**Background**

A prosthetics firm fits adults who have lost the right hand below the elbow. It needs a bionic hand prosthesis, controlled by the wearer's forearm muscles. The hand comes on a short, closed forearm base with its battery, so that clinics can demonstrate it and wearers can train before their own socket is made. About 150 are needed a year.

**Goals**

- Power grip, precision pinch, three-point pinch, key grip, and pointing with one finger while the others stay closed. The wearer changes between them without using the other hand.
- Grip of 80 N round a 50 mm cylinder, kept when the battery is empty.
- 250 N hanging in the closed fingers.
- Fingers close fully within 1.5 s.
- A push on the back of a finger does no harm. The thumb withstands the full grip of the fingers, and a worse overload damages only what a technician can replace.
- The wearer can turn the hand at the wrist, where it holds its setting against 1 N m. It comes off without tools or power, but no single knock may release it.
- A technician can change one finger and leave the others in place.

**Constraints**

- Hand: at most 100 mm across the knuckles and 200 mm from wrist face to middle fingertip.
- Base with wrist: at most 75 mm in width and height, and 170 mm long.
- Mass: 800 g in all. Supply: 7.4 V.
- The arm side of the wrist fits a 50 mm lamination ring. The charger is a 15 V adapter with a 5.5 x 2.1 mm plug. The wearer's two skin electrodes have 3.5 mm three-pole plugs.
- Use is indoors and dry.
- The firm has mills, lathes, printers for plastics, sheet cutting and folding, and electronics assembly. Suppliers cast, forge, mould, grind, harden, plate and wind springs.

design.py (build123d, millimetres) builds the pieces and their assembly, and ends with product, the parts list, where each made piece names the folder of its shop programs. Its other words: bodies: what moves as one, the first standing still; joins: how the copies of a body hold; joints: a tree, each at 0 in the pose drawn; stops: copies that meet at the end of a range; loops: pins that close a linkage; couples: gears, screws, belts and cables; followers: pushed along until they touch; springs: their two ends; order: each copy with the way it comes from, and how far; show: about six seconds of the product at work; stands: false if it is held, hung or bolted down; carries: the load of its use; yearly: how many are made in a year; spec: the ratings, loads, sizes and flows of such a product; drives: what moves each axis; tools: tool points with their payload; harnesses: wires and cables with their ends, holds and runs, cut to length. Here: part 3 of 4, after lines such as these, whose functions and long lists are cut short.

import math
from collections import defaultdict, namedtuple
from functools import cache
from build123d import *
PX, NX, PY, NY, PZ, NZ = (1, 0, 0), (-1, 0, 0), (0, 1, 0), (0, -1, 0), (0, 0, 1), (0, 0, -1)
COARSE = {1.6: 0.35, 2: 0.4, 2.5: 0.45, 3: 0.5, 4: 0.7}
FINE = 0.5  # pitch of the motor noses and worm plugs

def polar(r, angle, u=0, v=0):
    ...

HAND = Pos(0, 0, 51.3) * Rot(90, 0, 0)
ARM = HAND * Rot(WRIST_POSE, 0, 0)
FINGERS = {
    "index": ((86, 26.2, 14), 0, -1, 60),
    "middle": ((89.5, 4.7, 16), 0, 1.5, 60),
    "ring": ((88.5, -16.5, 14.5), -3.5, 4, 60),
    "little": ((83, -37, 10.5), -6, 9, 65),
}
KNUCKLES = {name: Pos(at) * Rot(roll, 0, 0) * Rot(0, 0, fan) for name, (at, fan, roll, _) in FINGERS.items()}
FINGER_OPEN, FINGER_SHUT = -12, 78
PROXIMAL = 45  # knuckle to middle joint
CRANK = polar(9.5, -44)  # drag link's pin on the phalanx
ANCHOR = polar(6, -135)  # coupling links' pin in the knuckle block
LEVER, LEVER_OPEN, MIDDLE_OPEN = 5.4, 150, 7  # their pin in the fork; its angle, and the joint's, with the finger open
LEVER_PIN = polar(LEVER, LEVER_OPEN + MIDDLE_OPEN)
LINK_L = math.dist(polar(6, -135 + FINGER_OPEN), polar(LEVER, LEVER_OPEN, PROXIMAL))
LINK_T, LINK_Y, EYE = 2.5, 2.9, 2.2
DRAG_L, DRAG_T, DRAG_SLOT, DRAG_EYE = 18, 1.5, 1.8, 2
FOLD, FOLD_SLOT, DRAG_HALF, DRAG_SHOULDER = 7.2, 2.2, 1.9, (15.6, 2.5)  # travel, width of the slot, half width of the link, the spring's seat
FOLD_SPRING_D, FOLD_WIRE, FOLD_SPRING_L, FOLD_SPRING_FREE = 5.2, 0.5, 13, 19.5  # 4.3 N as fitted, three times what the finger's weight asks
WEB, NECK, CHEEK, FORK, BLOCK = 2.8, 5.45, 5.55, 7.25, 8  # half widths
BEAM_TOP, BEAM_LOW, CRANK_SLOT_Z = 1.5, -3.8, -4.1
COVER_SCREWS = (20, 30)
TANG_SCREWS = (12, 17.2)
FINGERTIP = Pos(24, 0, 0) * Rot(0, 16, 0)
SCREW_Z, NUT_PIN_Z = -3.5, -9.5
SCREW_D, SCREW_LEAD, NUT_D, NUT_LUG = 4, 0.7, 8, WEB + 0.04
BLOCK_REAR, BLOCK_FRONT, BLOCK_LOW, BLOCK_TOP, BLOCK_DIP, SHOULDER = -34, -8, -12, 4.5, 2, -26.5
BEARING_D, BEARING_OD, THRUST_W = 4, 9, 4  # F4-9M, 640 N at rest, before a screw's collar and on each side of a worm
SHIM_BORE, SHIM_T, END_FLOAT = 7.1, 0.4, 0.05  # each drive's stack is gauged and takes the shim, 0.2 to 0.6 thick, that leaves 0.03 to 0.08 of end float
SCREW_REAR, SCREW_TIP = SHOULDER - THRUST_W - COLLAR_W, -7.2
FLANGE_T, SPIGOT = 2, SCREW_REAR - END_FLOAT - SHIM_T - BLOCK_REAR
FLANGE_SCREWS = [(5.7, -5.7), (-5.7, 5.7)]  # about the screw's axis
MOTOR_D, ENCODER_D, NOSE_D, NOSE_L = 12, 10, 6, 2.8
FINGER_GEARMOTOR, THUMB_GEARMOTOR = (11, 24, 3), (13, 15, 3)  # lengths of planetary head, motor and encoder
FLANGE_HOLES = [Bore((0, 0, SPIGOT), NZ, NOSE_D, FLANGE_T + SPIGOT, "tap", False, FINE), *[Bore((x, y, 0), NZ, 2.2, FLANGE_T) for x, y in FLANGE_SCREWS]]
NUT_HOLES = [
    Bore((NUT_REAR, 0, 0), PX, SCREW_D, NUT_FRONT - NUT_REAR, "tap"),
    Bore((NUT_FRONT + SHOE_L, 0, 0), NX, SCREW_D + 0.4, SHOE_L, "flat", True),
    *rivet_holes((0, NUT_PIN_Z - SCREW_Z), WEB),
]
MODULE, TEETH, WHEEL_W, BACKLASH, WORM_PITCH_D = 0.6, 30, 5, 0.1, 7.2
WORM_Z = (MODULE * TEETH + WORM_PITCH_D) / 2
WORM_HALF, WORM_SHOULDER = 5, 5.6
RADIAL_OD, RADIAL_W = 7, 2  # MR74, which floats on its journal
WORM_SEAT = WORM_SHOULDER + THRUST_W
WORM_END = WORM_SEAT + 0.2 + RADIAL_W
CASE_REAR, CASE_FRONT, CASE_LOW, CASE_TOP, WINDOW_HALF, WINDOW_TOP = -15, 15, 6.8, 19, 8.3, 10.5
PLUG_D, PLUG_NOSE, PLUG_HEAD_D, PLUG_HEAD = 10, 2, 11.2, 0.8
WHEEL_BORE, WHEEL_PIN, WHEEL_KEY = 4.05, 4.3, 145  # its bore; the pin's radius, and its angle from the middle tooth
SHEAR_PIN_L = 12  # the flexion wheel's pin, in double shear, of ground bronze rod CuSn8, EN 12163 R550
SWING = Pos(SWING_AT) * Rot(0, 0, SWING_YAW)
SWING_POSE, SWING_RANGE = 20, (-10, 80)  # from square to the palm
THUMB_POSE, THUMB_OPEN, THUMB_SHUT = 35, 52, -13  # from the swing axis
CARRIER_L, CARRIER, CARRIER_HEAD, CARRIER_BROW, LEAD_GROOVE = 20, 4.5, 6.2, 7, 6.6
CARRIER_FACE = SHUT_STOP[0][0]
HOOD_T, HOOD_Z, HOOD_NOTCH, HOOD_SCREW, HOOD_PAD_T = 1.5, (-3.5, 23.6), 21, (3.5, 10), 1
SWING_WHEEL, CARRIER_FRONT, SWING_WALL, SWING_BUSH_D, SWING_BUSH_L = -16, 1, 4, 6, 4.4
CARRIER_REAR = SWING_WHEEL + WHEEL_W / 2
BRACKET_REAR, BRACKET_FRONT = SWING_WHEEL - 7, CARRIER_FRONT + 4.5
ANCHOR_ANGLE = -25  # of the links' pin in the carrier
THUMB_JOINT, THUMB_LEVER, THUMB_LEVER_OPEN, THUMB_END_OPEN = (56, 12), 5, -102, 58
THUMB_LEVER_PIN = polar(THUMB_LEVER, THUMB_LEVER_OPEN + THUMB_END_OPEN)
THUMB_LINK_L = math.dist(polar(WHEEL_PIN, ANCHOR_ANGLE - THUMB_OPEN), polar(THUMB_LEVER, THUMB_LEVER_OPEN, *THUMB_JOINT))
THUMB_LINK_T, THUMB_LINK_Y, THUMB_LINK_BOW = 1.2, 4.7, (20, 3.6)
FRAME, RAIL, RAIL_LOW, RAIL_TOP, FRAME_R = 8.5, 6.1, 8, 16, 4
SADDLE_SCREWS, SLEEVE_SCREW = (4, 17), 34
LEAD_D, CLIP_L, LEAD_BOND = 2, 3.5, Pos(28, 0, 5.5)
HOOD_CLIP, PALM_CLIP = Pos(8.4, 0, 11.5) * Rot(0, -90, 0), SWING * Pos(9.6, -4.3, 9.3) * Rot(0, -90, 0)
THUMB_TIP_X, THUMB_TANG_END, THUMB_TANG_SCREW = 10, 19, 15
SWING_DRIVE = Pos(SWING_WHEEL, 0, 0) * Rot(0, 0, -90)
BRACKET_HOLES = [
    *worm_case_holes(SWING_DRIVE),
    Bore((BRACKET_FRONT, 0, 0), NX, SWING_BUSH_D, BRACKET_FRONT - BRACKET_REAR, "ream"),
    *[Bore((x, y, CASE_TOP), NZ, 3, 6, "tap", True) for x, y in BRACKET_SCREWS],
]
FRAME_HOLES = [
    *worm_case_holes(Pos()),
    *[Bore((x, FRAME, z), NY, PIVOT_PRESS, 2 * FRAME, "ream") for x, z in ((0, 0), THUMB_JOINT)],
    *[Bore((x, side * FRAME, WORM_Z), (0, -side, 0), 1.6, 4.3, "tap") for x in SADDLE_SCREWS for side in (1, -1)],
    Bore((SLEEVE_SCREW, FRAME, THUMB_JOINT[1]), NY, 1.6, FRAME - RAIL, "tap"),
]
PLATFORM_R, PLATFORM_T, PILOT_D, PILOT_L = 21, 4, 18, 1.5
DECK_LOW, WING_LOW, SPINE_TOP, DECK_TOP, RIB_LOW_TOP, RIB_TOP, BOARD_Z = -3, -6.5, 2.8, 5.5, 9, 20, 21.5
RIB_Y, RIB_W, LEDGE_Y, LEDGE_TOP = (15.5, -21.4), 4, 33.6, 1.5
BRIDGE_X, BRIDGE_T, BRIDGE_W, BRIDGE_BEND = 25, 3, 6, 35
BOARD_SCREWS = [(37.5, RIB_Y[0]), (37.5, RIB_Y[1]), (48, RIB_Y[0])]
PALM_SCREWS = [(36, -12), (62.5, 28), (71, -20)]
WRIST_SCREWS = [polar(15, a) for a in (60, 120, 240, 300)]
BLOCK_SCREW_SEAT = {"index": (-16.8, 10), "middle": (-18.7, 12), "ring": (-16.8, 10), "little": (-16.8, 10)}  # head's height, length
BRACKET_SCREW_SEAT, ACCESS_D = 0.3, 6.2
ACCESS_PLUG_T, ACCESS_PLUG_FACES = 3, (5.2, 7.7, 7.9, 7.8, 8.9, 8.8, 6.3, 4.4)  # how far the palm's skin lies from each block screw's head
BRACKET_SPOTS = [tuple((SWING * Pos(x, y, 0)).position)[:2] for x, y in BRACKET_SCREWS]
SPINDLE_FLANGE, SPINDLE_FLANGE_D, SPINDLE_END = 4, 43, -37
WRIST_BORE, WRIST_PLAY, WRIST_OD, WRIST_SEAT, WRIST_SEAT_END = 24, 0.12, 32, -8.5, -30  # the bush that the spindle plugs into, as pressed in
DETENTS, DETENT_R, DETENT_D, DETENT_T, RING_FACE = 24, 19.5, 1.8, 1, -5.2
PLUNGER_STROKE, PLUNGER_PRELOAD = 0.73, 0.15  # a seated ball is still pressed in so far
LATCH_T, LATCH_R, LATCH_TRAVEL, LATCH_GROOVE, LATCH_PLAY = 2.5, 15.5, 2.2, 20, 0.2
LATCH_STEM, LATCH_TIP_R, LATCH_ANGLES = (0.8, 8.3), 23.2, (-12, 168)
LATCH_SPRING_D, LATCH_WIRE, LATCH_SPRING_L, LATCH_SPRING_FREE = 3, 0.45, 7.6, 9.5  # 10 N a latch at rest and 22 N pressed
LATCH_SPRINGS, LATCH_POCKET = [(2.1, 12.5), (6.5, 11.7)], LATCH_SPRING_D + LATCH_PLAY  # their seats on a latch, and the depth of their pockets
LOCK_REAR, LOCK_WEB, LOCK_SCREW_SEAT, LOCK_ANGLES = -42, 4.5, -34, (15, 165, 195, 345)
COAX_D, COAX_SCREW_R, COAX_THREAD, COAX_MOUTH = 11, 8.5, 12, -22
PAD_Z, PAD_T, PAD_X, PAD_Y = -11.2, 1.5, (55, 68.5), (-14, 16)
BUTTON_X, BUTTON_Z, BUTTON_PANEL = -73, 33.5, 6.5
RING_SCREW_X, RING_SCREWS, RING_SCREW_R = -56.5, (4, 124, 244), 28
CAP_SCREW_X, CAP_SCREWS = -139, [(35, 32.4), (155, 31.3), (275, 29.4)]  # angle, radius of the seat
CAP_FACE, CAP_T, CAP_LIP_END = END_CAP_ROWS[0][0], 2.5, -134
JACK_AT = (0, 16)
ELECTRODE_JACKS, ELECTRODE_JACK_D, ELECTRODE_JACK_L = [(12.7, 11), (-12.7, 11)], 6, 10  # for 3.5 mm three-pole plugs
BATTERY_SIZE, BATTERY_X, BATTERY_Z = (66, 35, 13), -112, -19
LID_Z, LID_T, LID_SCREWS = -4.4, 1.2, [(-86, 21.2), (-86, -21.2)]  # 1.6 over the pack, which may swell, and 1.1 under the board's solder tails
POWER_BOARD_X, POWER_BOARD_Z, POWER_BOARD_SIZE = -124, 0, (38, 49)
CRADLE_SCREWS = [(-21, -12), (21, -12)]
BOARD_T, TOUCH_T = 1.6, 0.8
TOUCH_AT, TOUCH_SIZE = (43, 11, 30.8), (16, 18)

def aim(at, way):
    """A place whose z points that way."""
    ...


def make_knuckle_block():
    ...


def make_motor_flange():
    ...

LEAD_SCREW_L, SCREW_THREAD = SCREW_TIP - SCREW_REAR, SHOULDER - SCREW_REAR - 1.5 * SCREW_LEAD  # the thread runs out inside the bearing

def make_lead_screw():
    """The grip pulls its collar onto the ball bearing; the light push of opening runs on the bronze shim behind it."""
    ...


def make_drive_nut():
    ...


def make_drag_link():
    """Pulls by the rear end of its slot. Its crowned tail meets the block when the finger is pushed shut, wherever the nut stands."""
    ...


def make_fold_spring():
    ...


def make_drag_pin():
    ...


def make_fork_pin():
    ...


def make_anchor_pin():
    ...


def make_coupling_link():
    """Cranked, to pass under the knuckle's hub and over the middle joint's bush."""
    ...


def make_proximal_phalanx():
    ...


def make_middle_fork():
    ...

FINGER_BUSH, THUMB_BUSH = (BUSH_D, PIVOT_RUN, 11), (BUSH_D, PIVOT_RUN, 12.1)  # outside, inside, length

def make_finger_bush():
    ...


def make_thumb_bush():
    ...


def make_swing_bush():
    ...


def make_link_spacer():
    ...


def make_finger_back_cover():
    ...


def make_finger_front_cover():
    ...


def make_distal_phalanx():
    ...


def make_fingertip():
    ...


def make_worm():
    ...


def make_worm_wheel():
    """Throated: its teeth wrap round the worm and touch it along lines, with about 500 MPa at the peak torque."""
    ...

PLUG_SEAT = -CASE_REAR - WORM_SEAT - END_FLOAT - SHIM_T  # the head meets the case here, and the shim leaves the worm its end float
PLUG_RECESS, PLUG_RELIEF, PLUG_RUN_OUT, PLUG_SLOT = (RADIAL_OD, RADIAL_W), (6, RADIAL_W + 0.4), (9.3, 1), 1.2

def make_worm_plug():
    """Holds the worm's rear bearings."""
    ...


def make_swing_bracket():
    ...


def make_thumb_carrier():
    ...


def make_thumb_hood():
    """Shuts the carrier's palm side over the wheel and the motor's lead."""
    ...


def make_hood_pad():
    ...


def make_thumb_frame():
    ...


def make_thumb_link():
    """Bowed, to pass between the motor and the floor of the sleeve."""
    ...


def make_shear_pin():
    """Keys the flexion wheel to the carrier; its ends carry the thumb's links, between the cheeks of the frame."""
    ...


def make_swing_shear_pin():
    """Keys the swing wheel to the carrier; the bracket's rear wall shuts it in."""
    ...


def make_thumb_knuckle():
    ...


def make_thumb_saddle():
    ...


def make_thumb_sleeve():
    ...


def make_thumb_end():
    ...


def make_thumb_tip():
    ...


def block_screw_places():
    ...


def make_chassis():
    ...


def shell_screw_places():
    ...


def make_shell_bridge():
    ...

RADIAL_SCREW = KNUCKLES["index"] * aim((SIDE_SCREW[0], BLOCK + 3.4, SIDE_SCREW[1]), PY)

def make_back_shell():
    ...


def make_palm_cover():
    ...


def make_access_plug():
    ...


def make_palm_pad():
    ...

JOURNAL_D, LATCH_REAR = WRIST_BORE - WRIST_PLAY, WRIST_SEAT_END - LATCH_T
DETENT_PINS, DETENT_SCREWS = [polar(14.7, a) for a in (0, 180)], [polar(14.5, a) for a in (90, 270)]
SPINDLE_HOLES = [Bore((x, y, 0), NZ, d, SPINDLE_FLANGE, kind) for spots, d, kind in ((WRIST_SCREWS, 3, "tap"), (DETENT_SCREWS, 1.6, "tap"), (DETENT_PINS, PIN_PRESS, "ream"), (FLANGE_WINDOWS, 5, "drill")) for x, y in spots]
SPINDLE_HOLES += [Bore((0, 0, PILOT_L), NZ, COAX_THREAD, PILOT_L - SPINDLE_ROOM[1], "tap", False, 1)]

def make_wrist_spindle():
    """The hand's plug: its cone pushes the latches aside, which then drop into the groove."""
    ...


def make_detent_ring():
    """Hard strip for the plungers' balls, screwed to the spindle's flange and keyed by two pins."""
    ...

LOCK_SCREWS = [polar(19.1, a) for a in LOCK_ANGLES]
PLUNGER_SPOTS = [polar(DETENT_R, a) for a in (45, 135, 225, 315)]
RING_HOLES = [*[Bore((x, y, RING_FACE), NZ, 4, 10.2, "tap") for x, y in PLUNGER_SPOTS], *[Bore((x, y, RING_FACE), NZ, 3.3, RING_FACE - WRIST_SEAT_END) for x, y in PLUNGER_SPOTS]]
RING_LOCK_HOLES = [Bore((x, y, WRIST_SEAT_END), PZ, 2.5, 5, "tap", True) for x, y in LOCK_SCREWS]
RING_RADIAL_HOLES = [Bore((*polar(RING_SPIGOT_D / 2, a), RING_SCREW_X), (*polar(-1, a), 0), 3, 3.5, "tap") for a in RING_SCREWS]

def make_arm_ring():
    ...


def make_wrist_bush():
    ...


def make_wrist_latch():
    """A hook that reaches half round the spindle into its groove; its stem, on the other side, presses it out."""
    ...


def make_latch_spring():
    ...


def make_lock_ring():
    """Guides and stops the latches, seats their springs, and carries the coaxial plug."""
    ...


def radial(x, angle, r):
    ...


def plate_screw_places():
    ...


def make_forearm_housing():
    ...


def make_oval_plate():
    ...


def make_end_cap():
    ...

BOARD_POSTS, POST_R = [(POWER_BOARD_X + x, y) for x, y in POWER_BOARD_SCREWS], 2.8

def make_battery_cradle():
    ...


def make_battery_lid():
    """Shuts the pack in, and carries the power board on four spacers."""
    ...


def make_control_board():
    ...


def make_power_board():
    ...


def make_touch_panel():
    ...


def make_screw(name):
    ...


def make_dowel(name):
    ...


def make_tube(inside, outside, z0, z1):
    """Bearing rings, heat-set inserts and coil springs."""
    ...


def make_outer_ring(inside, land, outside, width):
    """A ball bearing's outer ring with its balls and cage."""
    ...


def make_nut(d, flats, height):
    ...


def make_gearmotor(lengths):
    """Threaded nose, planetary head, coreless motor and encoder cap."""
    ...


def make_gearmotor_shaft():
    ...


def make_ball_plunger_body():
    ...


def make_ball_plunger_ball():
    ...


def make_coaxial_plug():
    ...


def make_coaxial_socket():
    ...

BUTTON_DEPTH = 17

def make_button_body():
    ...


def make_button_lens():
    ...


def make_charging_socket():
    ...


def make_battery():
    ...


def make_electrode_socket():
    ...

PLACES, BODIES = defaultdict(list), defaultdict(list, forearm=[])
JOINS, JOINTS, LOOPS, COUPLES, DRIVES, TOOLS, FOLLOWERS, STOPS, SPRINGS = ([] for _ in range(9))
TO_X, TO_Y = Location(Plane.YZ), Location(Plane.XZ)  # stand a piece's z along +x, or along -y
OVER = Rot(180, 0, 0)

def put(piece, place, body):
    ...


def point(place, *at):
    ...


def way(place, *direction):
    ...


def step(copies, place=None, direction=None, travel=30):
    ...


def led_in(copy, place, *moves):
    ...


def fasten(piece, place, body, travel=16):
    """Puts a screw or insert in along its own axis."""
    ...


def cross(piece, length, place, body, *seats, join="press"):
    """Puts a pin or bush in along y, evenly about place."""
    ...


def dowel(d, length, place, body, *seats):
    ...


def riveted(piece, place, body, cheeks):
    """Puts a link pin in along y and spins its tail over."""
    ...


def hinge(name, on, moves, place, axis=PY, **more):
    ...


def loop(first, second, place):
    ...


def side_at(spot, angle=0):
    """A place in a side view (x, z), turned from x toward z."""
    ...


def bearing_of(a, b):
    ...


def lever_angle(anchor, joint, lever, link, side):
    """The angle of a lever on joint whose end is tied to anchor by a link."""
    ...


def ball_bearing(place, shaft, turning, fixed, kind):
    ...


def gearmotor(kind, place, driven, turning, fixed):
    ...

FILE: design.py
def finger(name, chassis):
    """One finger module: its group of steps, and the step that puts on its tip."""
    flexion, base = FINGERS[name][3], HAND * KNUCKLES[name]
    near, far, spindle, slider, dragged, coupled = (f"{name} {part}" for part in ("proximal", "distal", "screw", "nut", "drag link", "links"))
    phalanx = base * Rot(0, flexion, 0)
    anchor = polar(math.hypot(*ANCHOR), bearing_of((0, 0), ANCHOR) + flexion)
    lever = lever_angle(anchor, (PROXIMAL, 0), LEVER, LINK_L, -1)
    distal = phalanx * side_at((PROXIMAL, 0), lever - LEVER_OPEN - MIDDLE_OPEN)
    links = phalanx * side_at(anchor, bearing_of(anchor, polar(LEVER, lever, PROXIMAL)))
    crank = polar(math.hypot(*CRANK), bearing_of((0, 0), CRANK) - flexion)
    nut_pin = (crank[0] - math.sqrt(DRAG_L**2 - (crank[1] - NUT_PIN_Z) ** 2), NUT_PIN_Z)
    drag = base * side_at(nut_pin, bearing_of(nut_pin, crank))
    axis = lambda x: base * Pos(x, 0, SCREW_Z) * TO_X

    block, flange = put("Knuckle block", base, "palm"), put("Motor flange", axis(BLOCK_REAR), "palm")
    screw, nut = put("Lead screw", axis(SCREW_REAR), spindle), put("Drive nut", base * Pos(nut_pin[0], 0, SCREW_Z), slider)
    bearing, shim = ball_bearing(axis(SHOULDER - THRUST_W), screw, spindle, "palm", "Thrust"), put("Shim", axis(BLOCK_REAR + SPIGOT), "palm")
    spring_at = drag * Pos(DRAG_SHOULDER[0] - FOLD_SPRING_L, 0, 0) * TO_X
    spring = put("Fold spring", spring_at, dragged)
    SPRINGS.append({"copy": spring, "from": [slider, point(spring_at, 0, 0, 0)], "to": [dragged, point(spring_at, 0, 0, FOLD_SPRING_L)]})
    motor = gearmotor("Finger", axis(BLOCK_REAR - FLANGE_T), screw, spindle, "palm")
    proximal, fork = put("Proximal phalanx", phalanx, near), put("Middle fork", distal, far)
    end, tip = put("Distal phalanx", distal, far), put("Fingertip", distal * FINGERTIP, far)
    JOINS.append([tip, end, "glue"])
    steps = [
        step(block),
        {"group": f"{name} phalanx", "steps": [
            step(proximal), *[cross("Finger bush", FINGER_BUSH[2], phalanx * Pos(x, 0, 0), near, proximal) for x in (0, PROXIMAL)],
            step(put("Drag link", drag * Pos(0, DRAG_T / 2, 0) * TO_Y, dragged), drag, NX), riveted("Drag pin", base * side_at(crank), near, proximal),
            step(spring, drag, NX), step(nut, base, NX), riveted("Drag pin", drag, slider, nut)]},
        step(f"@{name} phalanx", base, PX, 45), dowel(3, 16, base, "palm", block),
        {"group": f"{name} spindle", "steps": [step(screw), step(bearing, base, PX)]}, step(f"@{name} spindle", base, NX, 35), step(shim, base, NX),
        {"group": f"{name} motor", "steps": [step(flange), step(motor, base, NX)]}, step(f"@{name} motor", base, NX),
        *[fasten("Cap screw M2x6", axis(BLOCK_REAR - FLANGE_T) * aim((*spot, 0), NZ), "palm", 40) for spot in FLANGE_SCREWS],
        *[led_in(put("Coupling link", links * Pos(0, y, 0) * TO_Y, coupled), links, (12, 0, 0), (0, 5 * y, 0)) for y in (LINK_Y + LINK_T, -LINK_Y)],
        step(fork, distal, PX), dowel(3, 14, distal, far, fork),
        step(put("Link spacer", distal * side_at(LEVER_PIN) * Pos(0, WEB, 0) * TO_Y, far), phalanx, PZ),
        riveted("Fork pin", distal * side_at(LEVER_PIN), far, fork), riveted("Anchor pin", links, "palm", block),
        led_in(put("Finger front cover", phalanx, near), phalanx, (0, 0, -4), (-1.5, 0, -2), (0, 0, -12), (0, 30, 0)), step(put("Finger back cover", phalanx, near), phalanx, PZ),
        *[fasten("Tapping screw 2.2x12", phalanx * aim((x, 0, BEAM_LOW - 1.5), NZ), near) for x in COVER_SCREWS],
        step(end, distal, PX), *[fasten("Pan screw M2x8", distal * aim((x, -5.6, 0), NY), far) for x in TANG_SCREWS],
    ]
    hinge(name, "palm", near, base, range=[FINGER_OPEN - flexion, FINGER_SHUT - flexion])
    hinge(f"{name} middle joint", near, far, distal)
    hinge(coupled, "palm", coupled, links)
    loop(coupled, far, distal * side_at(LEVER_PIN))
    JOINTS.append({"name": slider, "type": "slide", "on": "palm", "moves": slider, "at": point(axis(nut_pin[0]), 0, 0, 0), "axis": way(base, *PX)})
    hinge(dragged, slider, dragged, drag)  # with the pin at the rear of its slot, where the spring holds it
    loop(dragged, near, base * side_at(crank))
    hinge(spindle, "palm", spindle, axis(SHOULDER - THRUST_W), PZ)
    STOPS.extend([{"joint": name, "at": FINGER_OPEN - flexion, "between": [proximal, block]}, {"joint": name, "at": FINGER_SHUT - flexion, "between": [nut, bearing[1]]}])
    COUPLES.append({"follows": spindle, "drive": slider, "ratio": -360 / SCREW_LEAD, "between": [screw, nut]})  # the motor turns the screw, and the screw moves the nut
    # 80 mNm at 1.4 A pull the greased nut with 230 N: 2 N m while gripping, 1.5 wide open. The screw then holds without current.
    # The rated torque takes 0.8 A and 1.9 mNm from the 12 x 24 motor.
    DRIVES.append({"joint": name, "by": list(motor), "rated": 1.1, "peak": 2, "speed": 75})
    TOOLS.append({"on": tip, "at": point(distal * FINGERTIP, 12, 0, -6), "payload_kg": 0.8})
    return {"group": f"{name} finger", "steps": steps}, step(tip, distal * FINGERTIP, PX, 13)


def worm_drive(joint, place, case, wheel, wheel_place, fixed, ratio):
    """Worm, bearings, plug and gearmotor in their case; the worm is turned to mesh with the wheel."""
    tooth = (place.inverse() * wheel_place).x_axis.direction
    turning, axis = f"{joint} worm", place * Pos(0, 0, WORM_Z) * TO_X * Rot(0, 0, -90 - TEETH * bearing_of((0, 0), (tooth.Z, tooth.X)))
    worm = put("Worm", axis, turning)
    ends = (axis, axis * OVER)
    thrust = [step(ball_bearing(end * Pos(0, 0, WORM_SHOULDER), worm, turning, fixed, "Thrust"), end, PZ) for end in ends]
    journals = [step(ball_bearing(end * Pos(0, 0, WORM_END - RADIAL_W), worm, turning, fixed, "Drive"), end, PZ) for end in ends]
    shim, plug = (put(piece, axis * OVER * Pos(0, 0, WORM_SEAT + END_FLOAT + z), fixed) for piece, z in (("Shim", 0), ("Worm plug", SHIM_T)))
    motor = gearmotor("Thumb", axis * Pos(0, 0, CASE_FRONT) * OVER, worm, turning, fixed)
    hinge(turning, fixed, turning, axis, PZ)
    COUPLES.append({"follows": turning, "drive": joint, "ratio": ratio, "between": [worm, wheel]})
    # 170 mNm at 1 A, 30:1 at 43 %, less the pivots: 2 N m, and 220 N on a thrust bearing. The worm then holds without current.
    # These are short-time torques of the 12 x 15 motor, for the second in which a grip closes.
    DRIVES.append({"joint": joint, "by": list(motor), "rated": 1.5, "peak": 2, "speed": 60})
    return [{"group": turning, "steps": [step(worm), *thrust, *journals]}, step(f"@{turning}", axis, NZ), step(shim, axis, NZ), step(plug, axis, NZ), step(motor, axis, PZ, 55)]


CHASSIS = put("Chassis", HAND, "palm")
MODULES = {name: finger(name, CHASSIS) for name in FINGERS}

# Thumb: swing unit, then the thumb itself.
BRACKET_AT = HAND * SWING
CARRIER_AT = BRACKET_AT * Rot(180 + SWING_POSE, 0, 0)
THUMB_AT = CARRIER_AT * side_at((0, CARRIER_L), THUMB_POSE)


def thumb():
    anchor = polar(WHEEL_PIN, ANCHOR_ANGLE - THUMB_POSE)
    lever = lever_angle(anchor, THUMB_JOINT, THUMB_LEVER, THUMB_LINK_L, 1)
    end = THUMB_AT * side_at(THUMB_JOINT, lever - THUMB_LEVER_OPEN - THUMB_END_OPEN)
    links = THUMB_AT * side_at(anchor, bearing_of(anchor, polar(THUMB_LEVER, lever, *THUMB_JOINT)))
    on_axis = lambda x: CARRIER_AT * Pos(x, 0, 0) * TO_X * Rot(0, 0, 90)
    wheel_at, fixed_at = on_axis(SWING_WHEEL) * OVER * Rot(0, 0, -WHEEL_KEY), CARRIER_AT * side_at((0, CARRIER_L), ANCHOR_ANGLE + WHEEL_KEY) * TO_Y * OVER
    bracket, carrier = put("Swing bracket", BRACKET_AT, "palm"), put("Thumb carrier", CARRIER_AT, "carrier")
    wheel, fixed = put("Worm wheel", wheel_at, "carrier"), put("Worm wheel", fixed_at, "carrier")
    key, axle = put("Swing shear pin", on_axis(CARRIER_REAR - 4.8) * Pos(WHEEL_PIN, 0, 0), "carrier"), put("Dowel pin 4x28", on_axis(BRACKET_REAR + 0.25), "carrier")
    bushes = [put("Swing bush", on_axis(x), "palm") for x in (BRACKET_REAR + 0.05, BRACKET_FRONT - SWING_BUSH_L - 0.05)]
    frame, knuckle = put("Thumb frame", THUMB_AT, "thumb"), put("Thumb knuckle", end, "thumb end")
    cover, tip = put("Thumb end", end, "thumb end"), put("Thumb tip", end * Pos(THUMB_TIP_X, 0, 0), "thumb end")
    hood, pad = put("Thumb hood", CARRIER_AT, "carrier"), put("Hood pad", CARRIER_AT * Pos(CARRIER_FACE + HOOD_T, 0, 0) * TO_X, "carrier")
    JOINS.extend([[pad, hood, "glue"], [axle, carrier, "press"], *[[bush, bracket, "press"] for bush in bushes], [tip, cover, "glue"]])
    hinge("thumb swing", "palm", "carrier", on_axis(SWING_WHEEL), PZ, range=[limit - SWING_POSE for limit in SWING_RANGE])
    hinge("thumb", "carrier", "thumb", THUMB_AT, range=[THUMB_POSE - THUMB_OPEN, THUMB_POSE - THUMB_SHUT], after={name: FINGER_OPEN - FINGERS[name][3] for name in FINGERS})
    STOPS.extend({"joint": "thumb swing", "at": limit - SWING_POSE, "between": [carrier, bracket]} for limit in SWING_RANGE)
    STOPS.extend({"joint": "thumb", "at": THUMB_POSE - limit, "between": [frame, carrier]} for limit in (THUMB_OPEN, THUMB_SHUT))
    hinge("thumb end joint", "thumb", "thumb end", end)
    hinge("thumb links", "carrier", "thumb links", links)
    loop("thumb links", "thumb end", end * side_at(THUMB_LEVER_PIN))
    TOOLS.append({"on": tip, "at": point(end, 25, 0, -8), "payload_kg": 1.5})
    swing_unit = [
        step(bracket), step(bushes[0], BRACKET_AT, NX), step(bushes[1], BRACKET_AT, PX),
        *worm_drive("thumb swing", BRACKET_AT * SWING_DRIVE, bracket, wheel, wheel_at, "palm", -TEETH),
        {"group": "carrier", "steps": [step(carrier), step(key, CARRIER_AT, NX), step(wheel, CARRIER_AT, NX), step(fixed, CARRIER_AT, PZ),
                                       cross("Thumb bush", THUMB_BUSH[2], THUMB_AT, "carrier", carrier), cross("Shear pin", SHEAR_PIN_L, links, "carrier")]},
        step("@carrier", BRACKET_AT, NZ), step(axle, BRACKET_AT, PX, 40),
    ]
    digit = [
        *[step(put("Thumb link", links * Pos(0, y, 0) * TO_Y, "thumb links"), links, (0, math.copysign(1, y), 0), 10) for y in (THUMB_LINK_Y + THUMB_LINK_T, -THUMB_LINK_Y)],
        {"group": "thumb", "steps": [step(frame), *worm_drive("thumb", THUMB_AT, frame, fixed, fixed_at, "thumb", TEETH)]},
        step("@thumb", THUMB_AT, PZ), dowel(3, 16, THUMB_AT, "thumb", frame),
        step(put("Thumb sleeve", THUMB_AT, "thumb"), THUMB_AT, PX, 50), fasten("Pan screw M1.6x3", THUMB_AT * aim((SLEEVE_SCREW, FRAME + 1, THUMB_JOINT[1]), PY), "thumb"),
        step(put("Thumb saddle", THUMB_AT, "thumb"), THUMB_AT, PZ),
        *[fasten("Pan screw M1.6x3", THUMB_AT * aim((x, side * (FRAME + 1.3), WORM_Z), (0, side, 0)), "thumb") for x in SADDLE_SCREWS for side in (1, -1)],
        {"group": "thumb knuckle", "steps": [step(knuckle), cross("Thumb bush", THUMB_BUSH[2], end, "thumb end", knuckle)]},
        step("@thumb knuckle", THUMB_AT, PX), dowel(3, 16, end, "thumb", frame), dowel(2, 12, end * side_at(THUMB_LEVER_PIN), "thumb end", knuckle),
        step(cover, end, PX), fasten("Pan screw M2x6", end * aim((THUMB_TANG_SCREW, 4.2, 0), PY), "thumb end"), step(tip, end, PX),
        led_in(hood, CARRIER_AT, (11, 0, 0), (0, -40, 10)), fasten("Pan screw M2x6", CARRIER_AT * aim((HOOD_SCREW[0], CARRIER + HOOD_T, HOOD_SCREW[1]), PY), "carrier"),
        led_in(pad, CARRIER_AT, (3, 0, 0), (0, -40, 10)),
    ]
    return {"group": "swing unit", "steps": swing_unit}, digit


SWING_UNIT, THUMB_STEPS = thumb()


def wrist():
    """Quick-release wrist: the hand turns in steps of 15 degrees, and pulls off with its spindle and socket while both latches are pressed."""
    turning, fixed = HAND * TO_X, ARM * TO_X
    arm_ring, bush, lock, plug = (put(piece, fixed, "forearm") for piece in ("Arm ring", "Wrist bush", "Lock ring", "Coaxial plug"))
    spindle, socket = put("Wrist spindle", turning, "palm"), put("Coaxial socket", turning, "palm")
    latch_steps, aside = [], {}
    for k, angle in enumerate(LATCH_ANGLES, 1):
        place, body, joint = fixed * Rot(0, 0, angle) * Pos(0, 0, LATCH_REAR), f"latch {k}", f"wrist release {k}"
        seats = [place * aim((x, y, LATCH_T - LATCH_POCKET / 2), PY) for x, y in LATCH_SPRINGS]
        latch, springs = put("Wrist latch", place, body), [put("Latch spring", seat, "forearm") for seat in seats]
        JOINTS.append({"name": joint, "type": "slide", "on": "forearm", "moves": body, "at": point(place, sum(LATCH_STEM) / 2, -LATCH_R, LATCH_T / 2), "axis": way(place, *PY), "range": [0, LATCH_TRAVEL]})
        STOPS.extend({"joint": joint, "at": at, "between": [latch, lock]} for at in (0, LATCH_TRAVEL))
        SPRINGS.extend({"copy": spring, "from": [body, point(seat, 0, 0, 0)], "to": ["forearm", point(seat, 0, 0, LATCH_SPRING_L)]} for spring, seat in zip(springs, seats))
        latch_steps += [led_in(latch, place, (0, 5, 0), (0, 0, -40)), step(springs, place, NZ, 40)]
        aside[latch] = way(place, 0, LATCH_TRAVEL, 0)
    behind_flange = turning * Pos(0, 0, -SPINDLE_FLANGE - DETENT_T)
    detent_ring, keys = put("Detent ring", behind_flange, "palm"), [put("Dowel pin 2x5", behind_flange * Pos(x, y, 0), "palm") for x, y in DETENT_PINS]
    JOINS.extend([[bush, arm_ring, "press"], *[[key, spindle, "press"] for key in keys]])
    # The plungers press the spindle's groove against the latches, so the hand has no end play; greased, they hold 1.5 N m, twice 1.5 kg held 45 mm off the axis.
    hinge("wrist", "forearm", "palm", turning * Pos(0, 0, (WRIST_SEAT + WRIST_SEAT_END) / 2), PZ, holds_by=["Plunger ball-1", detent_ring])
    steps = [step(arm_ring), step(bush, fixed, NZ, 60)]
    for k, spot in enumerate(PLUNGER_SPOTS, 1):
        place, name = fixed * Pos(*spot, RING_FACE), f"detent {k}"
        plunger = put("Plunger body", place, "forearm"), put("Plunger ball", place * Pos(0, 0, -PLUNGER_PRELOAD), name)
        JOINTS.append({"name": name, "type": "slide", "on": "forearm", "moves": name, "at": point(place, 0, 0, 0), "axis": way(place, *NZ), "range": [-PLUNGER_PRELOAD, PLUNGER_STROKE - PLUNGER_PRELOAD]})
        FOLLOWERS.append({"joint": name, "between": [plunger[1], detent_ring], "toward": -1})
        steps.append(step(plunger, fixed, PZ))
    return steps + [
        *latch_steps, step(lock, fixed, NZ, 40),
        *[fasten("Button screw M2.5x8", fixed * aim((x, y, LOCK_SCREW_SEAT), NZ), "forearm", 45) for x, y in LOCK_SCREWS],
        step(plug, fixed, NZ, 65), *[fasten("Tapping screw 2.2x6.5", fixed * aim((side * COAX_SCREW_R, 0, LOCK_REAR - 2), NZ), "forearm", 45) for side in (1, -1)],
        {"group": "spindle", "steps": [step(spindle), step(keys, turning, NZ, 40), step(detent_ring, turning, NZ, 40),
                                       *[fasten("Pan screw M1.6x4", behind_flange * aim((x, y, 0), NZ), "palm", 40) for x, y in DETENT_SCREWS], step(socket, turning, PZ)]},
        {**step("@spindle", fixed, PZ, 45), "aside": aside},
    ]


WRIST_STEPS = wrist()


def palm():
    control, touch = put("Control board", HAND * Pos(0, 0, BOARD_Z), "palm"), put("Touch panel", HAND * Pos(TOUCH_AT) * Rot(180, 0, 0), "palm")
    shell, cover, pad = put("Back shell", HAND, "palm"), put("Palm cover", HAND, "palm"), put("Palm pad", HAND * Pos(0, 0, PAD_Z - PAD_T), "palm")
    plugs = [fasten("Access plug", HAND * place * Pos(0, 0, face - ACCESS_PLUG_T), "palm", 6) for (_, place), face in zip(block_screw_places(), ACCESS_PLUG_FACES)]
    JOINS.extend([[pad, cover, "glue"], [touch, shell, "glue"], *[[*entry["put"], cover, "press"] for entry in plugs]])
    return [
        step(CHASSIS, HAND, PX), *[fasten("Cap screw M3x8", HAND * aim((PLATFORM_T, y, z), PX), "palm", 90) for y, z in WRIST_SCREWS],
        SWING_UNIT, step("@swing unit", HAND, NZ), *[fasten("Cap screw M3x8", HAND * Pos(x, y, BRACKET_SCREW_SEAT), "palm", 35) for x, y in BRACKET_SPOTS],
        step(cover, HAND, NZ, 60), *[fasten("Button screw M2.5x8", HAND * aim((x, y, DECK_LOW - 3.5), NZ), "palm", 40) for x, y in PALM_SCREWS], step(pad, HAND, NZ, 60),
        *[entry for name, (group, _) in MODULES.items() for entry in (group, led_in(f"@{name} finger", HAND * KNUCKLES[name], (0, 0, 1), (90, 0, 0)))],
        *[fasten(f"Countersunk screw M2.5x{BLOCK_SCREW_SEAT[name][1]}", HAND * place, "palm", 15) for name, place in block_screw_places()], *plugs,
        step(put("Shell bridge", HAND, "palm"), HAND, PZ), *[fasten("Pan screw M2x6", HAND * Pos(BRIDGE_X, y, RIB_TOP + BRIDGE_T), "palm") for y in RIB_Y],
        step(control, HAND, PZ), *[fasten("Pan screw M2x6", HAND * Pos(x, y, BOARD_Z + BOARD_T), "palm") for x, y in BOARD_SCREWS],
        *THUMB_STEPS, *[tip for _, tip in MODULES.values()],
        {"group": "back shell", "steps": [step(shell), step(touch, HAND, NZ, 45)]}, step("@back shell", HAND, PZ, 45),
        *[fasten("Button screw M2.5x8", HAND * place, "palm") for place in shell_screw_places()], fasten("Countersunk screw M2x6", HAND * RADIAL_SCREW, "palm"),
    ]


PALM_STEPS = palm()


def forearm():
    """A closed demonstration base, not a socket: the wearer's electrodes, one on the flexors and one on the extensors, plug into its end cap."""
    fit = lambda piece, place=Pos(): put(piece, ARM * place, "forearm")
    housing, cap, cradle = fit("Forearm housing"), fit("End cap"), fit("Battery cradle")
    button_at, jack_at = Pos(BUTTON_X, 0, BUTTON_Z), aim((CAP_FACE, *JACK_AT), NX)
    button = fit("Button body", button_at), put("Button lens", ARM * button_at, "button")
    JOINTS.append({"name": "button", "type": "slide", "on": "forearm", "moves": "button", "at": point(ARM * button_at, 0, 0, 0), "axis": way(ARM, *NZ), "range": [0, 1.5]})
    electrode_jacks = [Pos(CAP_FACE + CAP_T, y, z) * TO_X * Rot(0, 180, 0) for y, z in ELECTRODE_JACKS]
    battery = fit("Battery", Pos(BATTERY_X, 0, BATTERY_Z))
    JOINS.append([battery, cradle, "glue"])  # stretch-release tape, so that the pack can be changed

    def insert(size, place, into):
        entry = fasten(f"Insert {size}", ARM * place, "forearm")
        JOINS.append([*entry["put"], into, "press"])  # knurled, and melted in
        return entry

    return [
        {"group": "forearm", "steps": [
            step(housing), *[insert("M2x3", place * Pos(0, 0, -2), housing) for place in plate_screw_places()], step(button, ARM, PZ),
            led_in(fit("Button nut", button_at * Pos(0, 0, -BUTTON_PANEL - 2.5)), ARM, (0, 0, -14), (-90, 0, 0))]},
        step("@forearm", ARM, NX), *[fasten("Button screw M3x6", ARM * radial(RING_SCREW_X, a, RING_SCREW_R), "forearm") for a in RING_SCREWS],
        {"group": "battery sled", "steps": [
            step(cap), *[insert("M3x4", radial(CAP_SCREW_X, a, r - 3.6), cap) for a, r in CAP_SCREWS],
            step(fit("Charging socket", jack_at), ARM, NX), step(fit("Socket nut", jack_at * Pos(0, 0, -CAP_T - 4)), ARM, PX),
            step([fit("Electrode socket", at) for at in electrode_jacks], ARM, PX), step([fit("Electrode socket nut", at * Pos(0, 0, CAP_T)) for at in electrode_jacks], ARM, NX),
            {"group": "cradle", "steps": [
                step(cradle), step(battery, ARM, PZ), step(fit("Battery lid"), ARM, PZ), *[fasten("Tapping screw 2.2x6.5", ARM * Pos(x, y, LID_Z + LID_T), "forearm") for x, y in LID_SCREWS],
                step(fit("Power board", Pos(POWER_BOARD_X, 0, POWER_BOARD_Z)), ARM, PZ),
                *[fasten("Tapping screw 2.2x12", ARM * Pos(x, y, POWER_BOARD_Z + BOARD_T), "forearm") for x, y in BOARD_POSTS]]},
            step("@cradle", ARM, PX), *[fasten("Tapping screw 2.2x6.5", ARM * aim((CAP_FACE + 1, y, z), NX), "forearm") for y, z in CRADLE_SCREWS]]},
        step("@battery sled", ARM, NX, 80), *[fasten("Button screw M3x8", ARM * radial(CAP_SCREW_X, a, r), "forearm") for a, r in CAP_SCREWS],
        step(fit("Oval plate"), ARM, PY), *[fasten("Pan screw M2x6", ARM * place, "forearm") for place in plate_screw_places()],
    ]


FOREARM_STEPS = forearm()

# ---------------------------------------------------------------- wiring
MOTOR_SOCKETS = {"index": ("J1", 42.8, 23.25), "middle": ("J2", 38.5, 7), "ring": ("J3", 38.5, -12.9), "little": ("J4", 42.9, -28.75), "thumb swing": ("J5", 52.6, -21), "thumb": ("J6", 31.7, -3)}
WRIST_NETS, TOUCH_NETS = ["+7V4"] * 4 + ["GND"] * 4 + ["EMG_OPEN", "EMG_CLOSE"], ["+3V3", "GND", "TOUCH"]
BATTERY_NETS, CHARGER_NETS, BUTTON_NETS = ["PACK", "GND", "THERMISTOR"], ["CHARGE", "GND"], ["SWITCH", "GND", "LAMP", "LAMP_RETURN"]
ELECTRODE_NETS = [["EMG_SUPPLY", "GND", signal] for signal in WRIST_NETS[-2:]]


def motor_nets(axis):
    """Each pole of a finger's motor takes two wires and two contacts."""
    tag, ways = axis.split()[-1].upper(), 1 + (axis in FINGERS)
    return [f"{tag}_M1"] * ways + [f"{tag}_M2"] * ways + ["+3V3", "GND", f"{tag}_A", f"{tag}_B"]


def plug(board_name, reference, **more):
    return {"board": f"{board_name}-1", "ref": reference, **more}


def leads(copy, place, at, out, count, by="lead", r=1):
    """The wires that leave a bought unit, evenly round a point."""
    face = place * aim(at, out)
    return {"on": copy, "by": by, "at": point(place, *at), "out": way(place, *out), "pins": {str(k + 1): point(face, *polar(r, 360 * k / count), 0) for k in range(count)}}


def clip_on(copy, place):
    return {"by": copy, "at": point(place, 0, 0, 0), "along": way(place, *PX)}


def via(place, *spots):
    return [point(place, *spot) for spot in spots]


def harness(name, after, unit, socket, run, nets, cores, holds=None, **more):
    """One unit's lead to its socket, pin to pin; cores are (size and colour, amps without end)."""
    wires = [[net, f"unit.{k}", f"plug.{k}", *wire] for k, (net, wire) in enumerate(zip(nets, cores), 1)]
    return {"name": name, "after": after, "ends": {"unit": unit, "plug": socket}, "holds": holds or {}, "runs": [{"via": ["unit", *run, "plug"], **more}], "wires": wires}


def wires_of(size, amps, *colours):
    return [(f"{size} {colour}", amps) for colour in colours]


FINGER_AMPS, THUMB_AMPS, GRIP_AMPS = 0.8, 0.75, 5  # at the rated torques: each motor, and all six with the electronics
FINGER_CORES = wires_of("AWG30 flex", FINGER_AMPS / 2, "red", "red", "black", "black") + wires_of("AWG32 flex", 0.01, "orange", "brown", "yellow", "green")
THUMB_CORES = wires_of("AWG30 flex", THUMB_AMPS, "red", "black") + FINGER_CORES[4:]
WRIST_CORES = wires_of("AWG26 PTFE", GRIP_AMPS / 4, *["red"] * 4, *["black"] * 4) + wires_of("AWG28 PTFE", 0.001, "yellow", "green")
SENSOR_COLOURS = ("red", "black", "white")
HAND_WIRED, SLED_WIRED = "Fingertip-4", "Tapping screw 2.2x6.5-6"


def motor_lead(axis, motor, run, holds=None, after=HAND_WIRED):
    piece, number = motor.split("-")
    # A finger motor's lead leaves the side of its encoder, toward the back of the hand; a thumb motor's leaves the end.
    at, out, cores = ((0, ENCODER_D / 2, 1.7 - sum(FINGER_GEARMOTOR)), PY, FINGER_CORES) if axis in FINGERS else ((0, 0, -sum(THUMB_GEARMOTOR)), NZ, THUMB_CORES)
    unit = leads(motor, PLACES[piece][int(number) - 1], at, out, len(cores), r=0.9)
    socket = plug("Control board", MOTOR_SOCKETS[axis][0], keyed="a numbered marker on each lead", after=HAND_WIRED)
    return harness(f"{axis.capitalize()} motor", after, unit, socket, run, motor_nets(axis), cores, holds)


def electrode_lead(k, side):
    unit = leads(f"Electrode socket-{k + 1}", ARM, (CAP_FACE + CAP_T + ELECTRODE_JACK_L, *ELECTRODE_JACKS[k]), PX, 3, "solder", 3)
    run = [26, *via(ARM, (-133, side * 12.7, 13), (-129, side * 15, 18), (-125.5, side * 20, 16))]
    return harness(f"Electrode {k + 1}", SLED_WIRED, unit, plug("Power board", f"J{k + 5}", keyed="each lead reaches only its own socket"), run, ELECTRODE_NETS[k], wires_of("AWG30 flex", 0.002, *SENSOR_COLOURS))


# Supply rails
#   PACK        battery, 7.4 V (6.4 to 8.4): 4.8 A with all six drives at their rated torque, 7.8 A for the second in which all stall; fuse 8 A, plug 10 A
#   CHARGE      15 V adapter; charger U3 of the power board fills the pack with 0.67 A to 8.38 V and watches its thermistor
#   +7V4        PACK behind transistor Q1 of the power board; the button, or a plugged-in adapter, opens Q1 and so stops every drive;
#               four cores and four 2 A contacts each way, and the 8 A poles of the wrist's coaxial plug
#   +3V3        regulator U5 of the control board, 0.12 A: controller, radio, six encoders, touch panel
#   +3V3_GAUGE  regulator U2 of the power board, 2 mA: the charge gauge, which blinks the button's lamp as the pack empties
#   EMG_SUPPLY  +7V4 through an RC filter, 4 mA: both electrode sockets
# Drives: the bridges limit a finger's motor to 1.4 A and a thumb's to 1 A, and the controller switches a stalled one off; screws and worms then hold
#   index J1 and middle J2: bridge U2;  ring J3 and little J4: bridge U3;  thumb swing J5 and thumb J6: bridge U4
#   under 6.6 V the hand only opens
# Positions: no axis moves at switch-on, so a grip is kept. Screws and worms cannot turn without power; the controller marks its flash before
#   each move, writes the six counts after it, and reads them back at switch-on. An axis whose move was cut off has no reference and can only open:
#   at the wearer's next signal to open it breaks away at its full current (80 mNm against the 28 that free a screw from 230 N), goes on with 0.3 A
#   once it runs free, and is zeroed only where it stalls after a free run. One that does not run free is backed off two turns and tried again.
# Inputs
#   electrodes: power board J5 and J6, two poles of the coaxial plug, the controller's converter;  touch panel: J8;  button and its lamp: power board J3
HARNESSES = [
    motor_lead("index", "Finger gearmotor-1", [33, *via(HAND, (16, 22.5, 19), (19.5, 20, 22.8), (25, 19.6, 24.6), (32, 21.5, 24.6))]),
    motor_lead("middle", "Finger gearmotor-2", [23, *via(HAND, (19, 6, 23.3), (25, 7, 24.6))]),
    motor_lead("ring", "Finger gearmotor-3", [25, *via(HAND, (18.5, -12.6, 23.2), (25, -13, 24.6))]),
    motor_lead("little", "Finger gearmotor-4", [35, *via(HAND, (13, -27.5, 17), (18, -25.8, 21.5), (25, -25.6, 24.4), (32, -27.5, 24.6))]),
    motor_lead("thumb swing", "Thumb gearmotor-1", [81, *via(HAND, (15, -34.2, -7.5), (13.5, -32.5, -3.5), (11, -25, -0.5), (10.5, -20, 6), (13, -20, 16), (19, -21, 24), (25, -21, 26.2), (37.5, -21, 26.3))]),
    # The thumb's lead is folded back and bonded under its motor before the sleeve goes on, and runs down the carrier behind the hood.
    motor_lead("thumb", "Thumb gearmotor-2",
               [32, *via(THUMB_AT, (48.6, 0, 11.4), (49.6, 0, 8), (47, 0, 4.8), (40, 0, 5)), "motor", 37, *via(CARRIER_AT, (12.5, 0, 30), (9, 0, 24), (8.3, 0, 18)), "hood",
                24, *via(CARRIER_AT, (8, 0, 3), (8, 1.5, -3)), "palm",
                75, *via(HAND, (48.3, 2.6, -6.5), (44.5, 0, -4), (42.5, -3.5, 2), (38, -4.2, 7), (28, -4, 9), (19, -3.6, 12), (15.5, -3.3, 18), (18, -3, 23.3), (23, -3, 24.5))],
               {"motor": {**clip_on("glue", THUMB_AT * LEAD_BOND), "on": "Thumb gearmotor-2"}, "hood": {**clip_on("Thumb hood-1", CARRIER_AT * HOOD_CLIP), "after": "Thumb hood-1"},
                "palm": clip_on("Palm cover-1", HAND * PALM_CLIP)}, "@thumb"),
    harness("Wrist, hand side", HAND_WIRED, leads("Coaxial socket-1", HAND, (PILOT_L + 1.5, 0, 0), PX, len(WRIST_NETS), r=1.6), plug("Control board", "J7", fitted_in_place=True),
            [66, *via(HAND, (7, -1, 2), (10, -2.5, 9), (11, -3, 19), (17, -3, 27), (27, -3, 28.6), (38, -3, 27.8))], WRIST_NETS, WRIST_CORES),

    harness("Touch panel", HAND_WIRED, plug("Touch panel", "J1"), plug("Control board", "J8"),
            [75, *via(HAND, (62, 14, 27.8), (71, 10, 27), (73, -4, 26.3), (73, -16, 25.8), (70, -22.5, 24.8))], TOUCH_NETS, wires_of("AWG32 flex", 0.002, *SENSOR_COLOURS), cover="twisted"),
    harness("Battery", "Battery-1", leads("Battery-1", ARM, (BATTERY_X + BATTERY_SIZE[0] / 2, 0, BATTERY_Z + 7), PX, 3, r=1.3), plug("Power board", "J1", after=SLED_WIRED),
            [58, *via(ARM, (-73, -1, -8.5), (-70.5, -5, -2), (-76, -10, 4.5), (-88, -11.6, 6))], BATTERY_NETS, wires_of("AWG20 silicone", GRIP_AMPS, "red", "black") + wires_of("AWG22 silicone", 0.001, "white")),
    harness("Charger", SLED_WIRED, leads("Charging socket-1", ARM, (CAP_FACE + 13, *JACK_AT), PX, 2, "solder", 2), plug("Power board", "J4"),
            [18, *via(ARM, (-132, 1, 17.5), (-127, 3, 16))], CHARGER_NETS, wires_of("AWG26 silicone", 0.5, "red", "black")),
    harness("Wrist, arm side", "@forearm", leads("Coaxial plug-1", ARM, (LOCK_REAR - 2, 0, 0), NX, len(WRIST_NETS), r=1.6), plug("Power board", "J2"),
            [120, *via(ARM, (-51, -4, 2), (-56, -13, -3), (-59, -6, -15), (-63, 10, -15), (-69, 18, -5), (-80, 12, 2), (-92, 6.5, 4))], WRIST_NETS, WRIST_CORES),
    harness("Button", "@forearm", leads("Button body-1", ARM, (BUTTON_X, 0, BUTTON_Z - BUTTON_DEPTH), NZ, 4, r=2), plug("Power board", "J3"),
            [112, *via(ARM, (-71, 0, 10), (-62, 2, 8), (-57, 10, 10), (-66, 18, 12), (-84, 20, 13), (-100, 16, 19), (-113, 11, 21))], BUTTON_NETS,
            wires_of("AWG28 flex", 0.001, "white", "black") + wires_of("AWG28 flex", 0.01, "green", "brown")),
    electrode_lead(0, 1),
    electrode_lead(1, -1),
]


if __name__ == "__main__":
    def copies(piece, shape):
        return [place * shape for place in PLACES[piece]]

    assembly = Compound(children=[
        *copies("Back shell", make_back_shell()),  # Back shell
        *copies("Palm cover", make_palm_cover()),  # Palm cover
        *copies("Palm pad", make_palm_pad()),  # Palm pad
        *copies("Access plug", make_access_plug()),  # Access plug
        *copies("Chassis", make_chassis()),  # Chassis
        *copies("Shell bridge", make_shell_bridge()),  # Shell bridge
        *copies("Knuckle block", make_knuckle_block()),  # Knuckle block
        *copies("Motor flange", make_motor_flange()),  # Motor flange
        *copies("Lead screw", make_lead_screw()),  # Lead screw
        *copies("Drive nut", make_drive_nut()),  # Drive nut
        *copies("Drag link", make_drag_link()),  # Drag link
        *copies("Fold spring", make_fold_spring()),  # Fold spring
        *copies("Drag pin", make_drag_pin()),  # Drag pin
        *copies("Fork pin", make_fork_pin()),  # Fork pin
        *copies("Anchor pin", make_anchor_pin()),  # Anchor pin
        *copies("Proximal phalanx", make_proximal_phalanx()),  # Proximal phalanx
        *copies("Finger bush", make_finger_bush()),  # Finger bush
        *copies("Coupling link", make_coupling_link()),  # Coupling link
        *copies("Link spacer", make_link_spacer()),  # Link spacer
        *copies("Middle fork", make_middle_fork()),  # Middle fork
        *copies("Finger back cover", make_finger_back_cover()),  # Finger back cover
        *copies("Finger front cover", make_finger_front_cover()),  # Finger front cover
        *copies("Distal phalanx", make_distal_phalanx()),  # Distal phalanx
        *copies("Fingertip", make_fingertip()),  # Fingertip
        *copies("Swing bracket", make_swing_bracket()),  # Swing bracket
        *copies("Swing bush", make_swing_bush()),  # Swing bush
        *copies("Thumb carrier", make_thumb_carrier()),  # Thumb carrier
        *copies("Worm", make_worm()),  # Worm
        *copies("Worm wheel", make_worm_wheel()),  # Worm wheel
        *copies("Worm plug", make_worm_plug()),  # Worm plug
        *copies("Shear pin", make_shear_pin()),  # Shear pin
        *copies("Swing shear pin", make_swing_shear_pin()),  # Swing shear pin
        *copies("Thumb hood", make_thumb_hood()),  # Thumb hood
        *copies("Hood pad", make_hood_pad()),  # Hood pad
        *copies("Thumb frame", make_thumb_frame()),  # Thumb frame
        *copies("Thumb bush", make_thumb_bush()),  # Thumb bush
        *copies("Thumb link", make_thumb_link()),  # Thumb link
        *copies("Thumb knuckle", make_thumb_knuckle()),  # Thumb knuckle
        *copies("Thumb saddle", make_thumb_saddle()),  # Thumb saddle
        *copies("Thumb sleeve", make_thumb_sleeve()),  # Thumb sleeve
        *copies("Thumb end", make_thumb_end()),  # Thumb end
        *copies("Thumb tip", make_thumb_tip()),  # Thumb tip
        *copies("Wrist spindle", make_wrist_spindle()),  # Wrist spindle
        *copies("Detent ring", make_detent_ring()),  # Detent ring
        *copies("Arm ring", make_arm_ring()),  # Arm ring
        *copies("Wrist bush", make_wrist_bush()),  # Wrist bush
        *copies("Wrist latch", make_wrist_latch()),  # Wrist latch
        *copies("Latch spring", make_latch_spring()),  # Latch spring
        *copies("Lock ring", make_lock_ring()),  # Lock ring
        *copies("Forearm housing", make_forearm_housing()),  # Forearm housing
        *copies("End cap", make_end_cap()),  # End cap
        *copies("Oval plate", make_oval_plate()),  # Oval plate
        *copies("Battery cradle", make_battery_cradle()),  # Battery cradle
        *copies("Battery lid", make_battery_lid()),  # Battery lid
        *copies("Control board", make_control_board()),  # Control board
        *copies("Power board", make_power_board()),  # Power board
        *copies("Touch panel", make_touch_panel()),  # Touch panel
        *copies("Finger gearmotor", make_gearmotor(FINGER_GEARMOTOR)),  # Finger gearmotor
        *copies("Finger gearmotor shaft", make_gearmotor_shaft()),  # Finger gearmotor shaft
        *copies("Thumb gearmotor", make_gearmotor(THUMB_GEARMOTOR)),  # Thumb gearmotor
        *copies("Thumb gearmotor shaft", make_gearmotor_shaft()),  # Thumb gearmotor shaft
        *copies("Drive bearing inner ring", make_tube(BEARING_D, 4.8, 0, RADIAL_W)),  # Drive bearing inner ring
        *copies("Drive bearing outer ring", make_outer_ring(4.9, 6.2, RADIAL_OD, RADIAL_W)),  # Drive bearing outer ring
        *copies("Thrust bearing inner ring", make_tube(BEARING_D, BEARING_OD - 0.2, 0, 1.2)),  # Thrust bearing inner ring
        *copies("Thrust bearing outer ring", make_tube(BEARING_D + 0.2, BEARING_OD, 1.22, THRUST_W)),  # Thrust bearing outer ring
        *copies("Shim", make_tube(SHIM_BORE, BEARING_OD - 0.1, 0, SHIM_T)),  # Shim
        *copies("Plunger body", make_ball_plunger_body()),  # Plunger body
        *copies("Plunger ball", make_ball_plunger_ball()),  # Plunger ball
        *copies("Coaxial plug", make_coaxial_plug()),  # Coaxial plug
        *copies("Coaxial socket", make_coaxial_socket()),  # Coaxial socket
        *copies("Button body", make_button_body()),  # Button body
        *copies("Button lens", make_button_lens()),  # Button lens
        *copies("Button nut", make_nut(12, 14, 2.5)),  # Button nut
        *copies("Charging socket", make_charging_socket()),  # Charging socket
        *copies("Socket nut", make_nut(8, 13, 4)),  # Socket nut
        *copies("Battery", make_battery()),  # Battery
        *copies("Electrode socket", make_electrode_socket()),  # Electrode socket
        *copies("Electrode socket nut", make_nut(ELECTRODE_JACK_D, 8, 1.8)),  # Electrode socket nut
        *copies("Insert M2x3", make_tube(2, 3, -3, 0)),  # Insert M2x3
        *copies("Insert M3x4", make_tube(3, 4, -4, 0)),  # Insert M3x4
        *copies("Cap screw M2x6", make_screw("Cap screw M2x6")),  # Cap screw M2x6
        *copies("Cap screw M3x8", make_screw("Cap screw M3x8")),  # Cap screw M3x8
        *copies("Countersunk screw M2.5x10", make_screw("Countersunk screw M2.5x10")),  # Countersunk screw M2.5x10
        *copies("Countersunk screw M2.5x12", make_screw("Countersunk screw M2.5x12")),  # Countersunk screw M2.5x12
        *copies("Countersunk screw M2x6", make_screw("Countersunk screw M2x6")),  # Countersunk screw M2x6
        *copies("Button screw M2.5x8", make_screw("Button screw M2.5x8")),  # Button screw M2.5x8
        *copies("Button screw M3x6", make_screw("Button screw M3x6")),  # Button screw M3x6
        *copies("Button screw M3x8", make_screw("Button screw M3x8")),  # Button screw M3x8
        *copies("Pan screw M1.6x3", make_screw("Pan screw M1.6x3")),  # Pan screw M1.6x3
        *copies("Pan screw M1.6x4", make_screw("Pan screw M1.6x4")),  # Pan screw M1.6x4
        *copies("Pan screw M2x6", make_screw("Pan screw M2x6")),  # Pan screw M2x6
        *copies("Pan screw M2x8", make_screw("Pan screw M2x8")),  # Pan screw M2x8
        *copies("Tapping screw 2.2x12", make_screw("Tapping screw 2.2x12")),  # Tapping screw 2.2x12
        *copies("Tapping screw 2.2x6.5", make_screw("Tapping screw 2.2x6.5")),  # Tapping screw 2.2x6.5
        *copies("Dowel pin 2x5", make_dowel("Dowel pin 2x5")),  # Dowel pin 2x5
        *copies("Dowel pin 2x12", make_dowel("Dowel pin 2x12")),  # Dowel pin 2x12
        *copies("Dowel pin 3x14", make_dowel("Dowel pin 3x14")),  # Dowel pin 3x14
        *copies("Dowel pin 3x16", make_dowel("Dowel pin 3x16")),  # Dowel pin 3x16
        *copies("Dowel pin 4x28", make_dowel("Dowel pin 4x28")),  # Dowel pin 4x28
    ])

ALLOY, BRONZE, HARD_STRIP = "aluminium 7075-T6", "phosphor bronze", "stainless spring steel 301"
PIN_STEEL = "stainless steel 304"  # rivet stock: the tail of a fork or anchor pin spreads by 30 % as it is spun over
WHEEL_BRONZE = "bronze CuAl10"  # drawn bar CuAl10Ni5Fe4, EN 12163 R740, proof stress 400 MPa at least
SHEAR_BRASS = "brass C360"  # the swing wheel's pin: half-hard ground rod
PURPLE, VIOLET = "#6e2a70 gloss paint", "#45327a gloss paint"
FINGER_MOTOR = "coreless DC gear motor 12 mm, motor 12 x 24, 7.4 V, planetary 30:1, 1000 rpm unloaded, 45 mNm at 0.8 A, 80 mNm at 1.4 A peak, magnetic encoder"
THUMB_MOTOR = "coreless DC gear motor 12 mm, 7.4 V 1 A, planetary 100:1, 300 rpm, 170 mNm short-time, magnetic encoder"
DRIVE_BEARING, THRUST_BEARING = "deep groove ball bearing MR74, 4 x 7 x 2", "thrust ball bearing F4-9M, 4 x 9 x 4"
PLUNGER = "ball plunger M4 x 9, slot, steel, heavy spring 12 to 22 N, with thread-locking patch"
COAXIAL = "for prosthetic wrists, turning, 4 poles, supply poles 8 A, with leads"
ELECTRODE_JACK, BUTTON = "jack socket 3.5 mm, 3 poles, panel", "panel push button 12 mm, latching, 2 A, lit green 6 V, with leads"


def thread(male, d, pitch, start, end):
    return {"male": male, "d": d, "pitch": pitch, "from": list(start), "to": list(end)}


def on_z(male, d, pitch, z0, z1):
    return [thread(male, d, pitch, (0, 0, z0), (0, 0, z1))]


def tapped(holes):
    return [thread(False, h.d, h.pitch or COARSE[h.d], h.at, Vector(h.at) + Vector(h.way) * h.depth) for h in holes if h.kind == "tap"]


THREADS = {
    "lead_screw": on_z(True, SCREW_D, SCREW_LEAD, SCREW_THREAD, LEAD_SCREW_L), "drive_nut": tapped(NUT_HOLES), "motor_flange": tapped(FLANGE_HOLES),
    "worm_plug": on_z(True, PLUG_D, FINE, PLUG_NOSE, PLUG_SEAT - PLUG_RUN_OUT[1]), "swing_bracket": tapped(BRACKET_HOLES), "thumb_frame": tapped(FRAME_HOLES),
    "wrist_spindle": tapped(SPINDLE_HOLES), "arm_ring": tapped(RING_HOLES + RING_LOCK_HOLES + RING_RADIAL_HOLES),
}


def made(folder, material, finish, **more):
    return {"folder": folder, "material": material, "finish": finish, **more, **({"threads": THREADS[folder]} if folder in THREADS else {})}


def bought(name, material, finish, grams, **more):
    return {"bought": name, "material": material, "finish": finish, "grams": grams, **more}


def grip(seconds, flexions, swing, opening):
    move = {name: angle - FINGERS[name][3] for name, angle in zip(FINGERS, flexions)}
    return {"move": {**move, "wrist": 0, "thumb swing": swing - SWING_POSE, "thumb": THUMB_POSE - opening}, "seconds": seconds}


product = {
    "name": "Bionic hand prosthesis",
    "yearly": 150,
    "pieces": {
        "Back shell": made("back_shell", "PA12", PURPLE),
        "Palm cover": made("palm_cover", "PA12", PURPLE),
        "Palm pad": made("palm_pad", "rubber NBR", "black rubber"),
        "Access plug": made("access_plug", "rubber NBR", "black rubber"),
        "Chassis": made("chassis", ALLOY, "dark grey anodised"),
        "Shell bridge": made("shell_bridge", ALLOY, "aluminium"),
        "Knuckle block": made("knuckle_block", ALLOY, "dark grey anodised"),
        "Motor flange": made("motor_flange", ALLOY, "aluminium"),
        "Lead screw": made("lead_screw", "stainless steel 303", "stainless steel"),
        "Drive nut": made("drive_nut", BRONZE, "bronze"),
        "Drag link": made("drag_link", HARD_STRIP, "stainless steel"),
        "Fold spring": made("fold_spring", "stainless steel 304", "stainless steel"),
        "Drag pin": made("drag_pin", BRONZE, "bronze", set=True),
        "Fork pin": made("fork_pin", PIN_STEEL, "stainless steel", set=True),
        "Anchor pin": made("anchor_pin", PIN_STEEL, "stainless steel", set=True),
        "Proximal phalanx": made("proximal_phalanx", ALLOY, "#8e8b8a anodised"),
        "Finger bush": made("finger_bush", BRONZE, "bronze"),
        "Coupling link": made("coupling_link", "brass C260", "brass"),
        "Link spacer": made("link_spacer", "stainless steel 303", "stainless steel"),
        "Middle fork": made("middle_fork", ALLOY, "nickel"),
        "Finger back cover": made("finger_back_cover", "PA12", VIOLET),
        "Finger front cover": made("finger_front_cover", "PA12", VIOLET),
        "Distal phalanx": made("distal_phalanx", "PA12", VIOLET),
        "Fingertip": made("fingertip", "rubber NBR", "black rubber"),
        "Swing bracket": made("swing_bracket", ALLOY, "dark grey anodised"),
        "Swing bush": made("swing_bush", BRONZE, "bronze"),
        "Thumb carrier": made("thumb_carrier", ALLOY, "nickel"),
        "Worm": made("worm", "stainless steel 420", "stainless steel"),
        "Worm wheel": made("worm_wheel", WHEEL_BRONZE, "bronze"),
        "Worm plug": made("worm_plug", "brass C360", "brass"),
        "Shear pin": made("shear_pin", BRONZE, "bronze"),
        "Swing shear pin": made("swing_shear_pin", SHEAR_BRASS, "brass"),
        "Thumb hood": made("thumb_hood", "PA12", "black plastic"),
        "Hood pad": made("hood_pad", "rubber NBR", "black rubber"),
        "Thumb frame": made("thumb_frame", ALLOY, "nickel"),
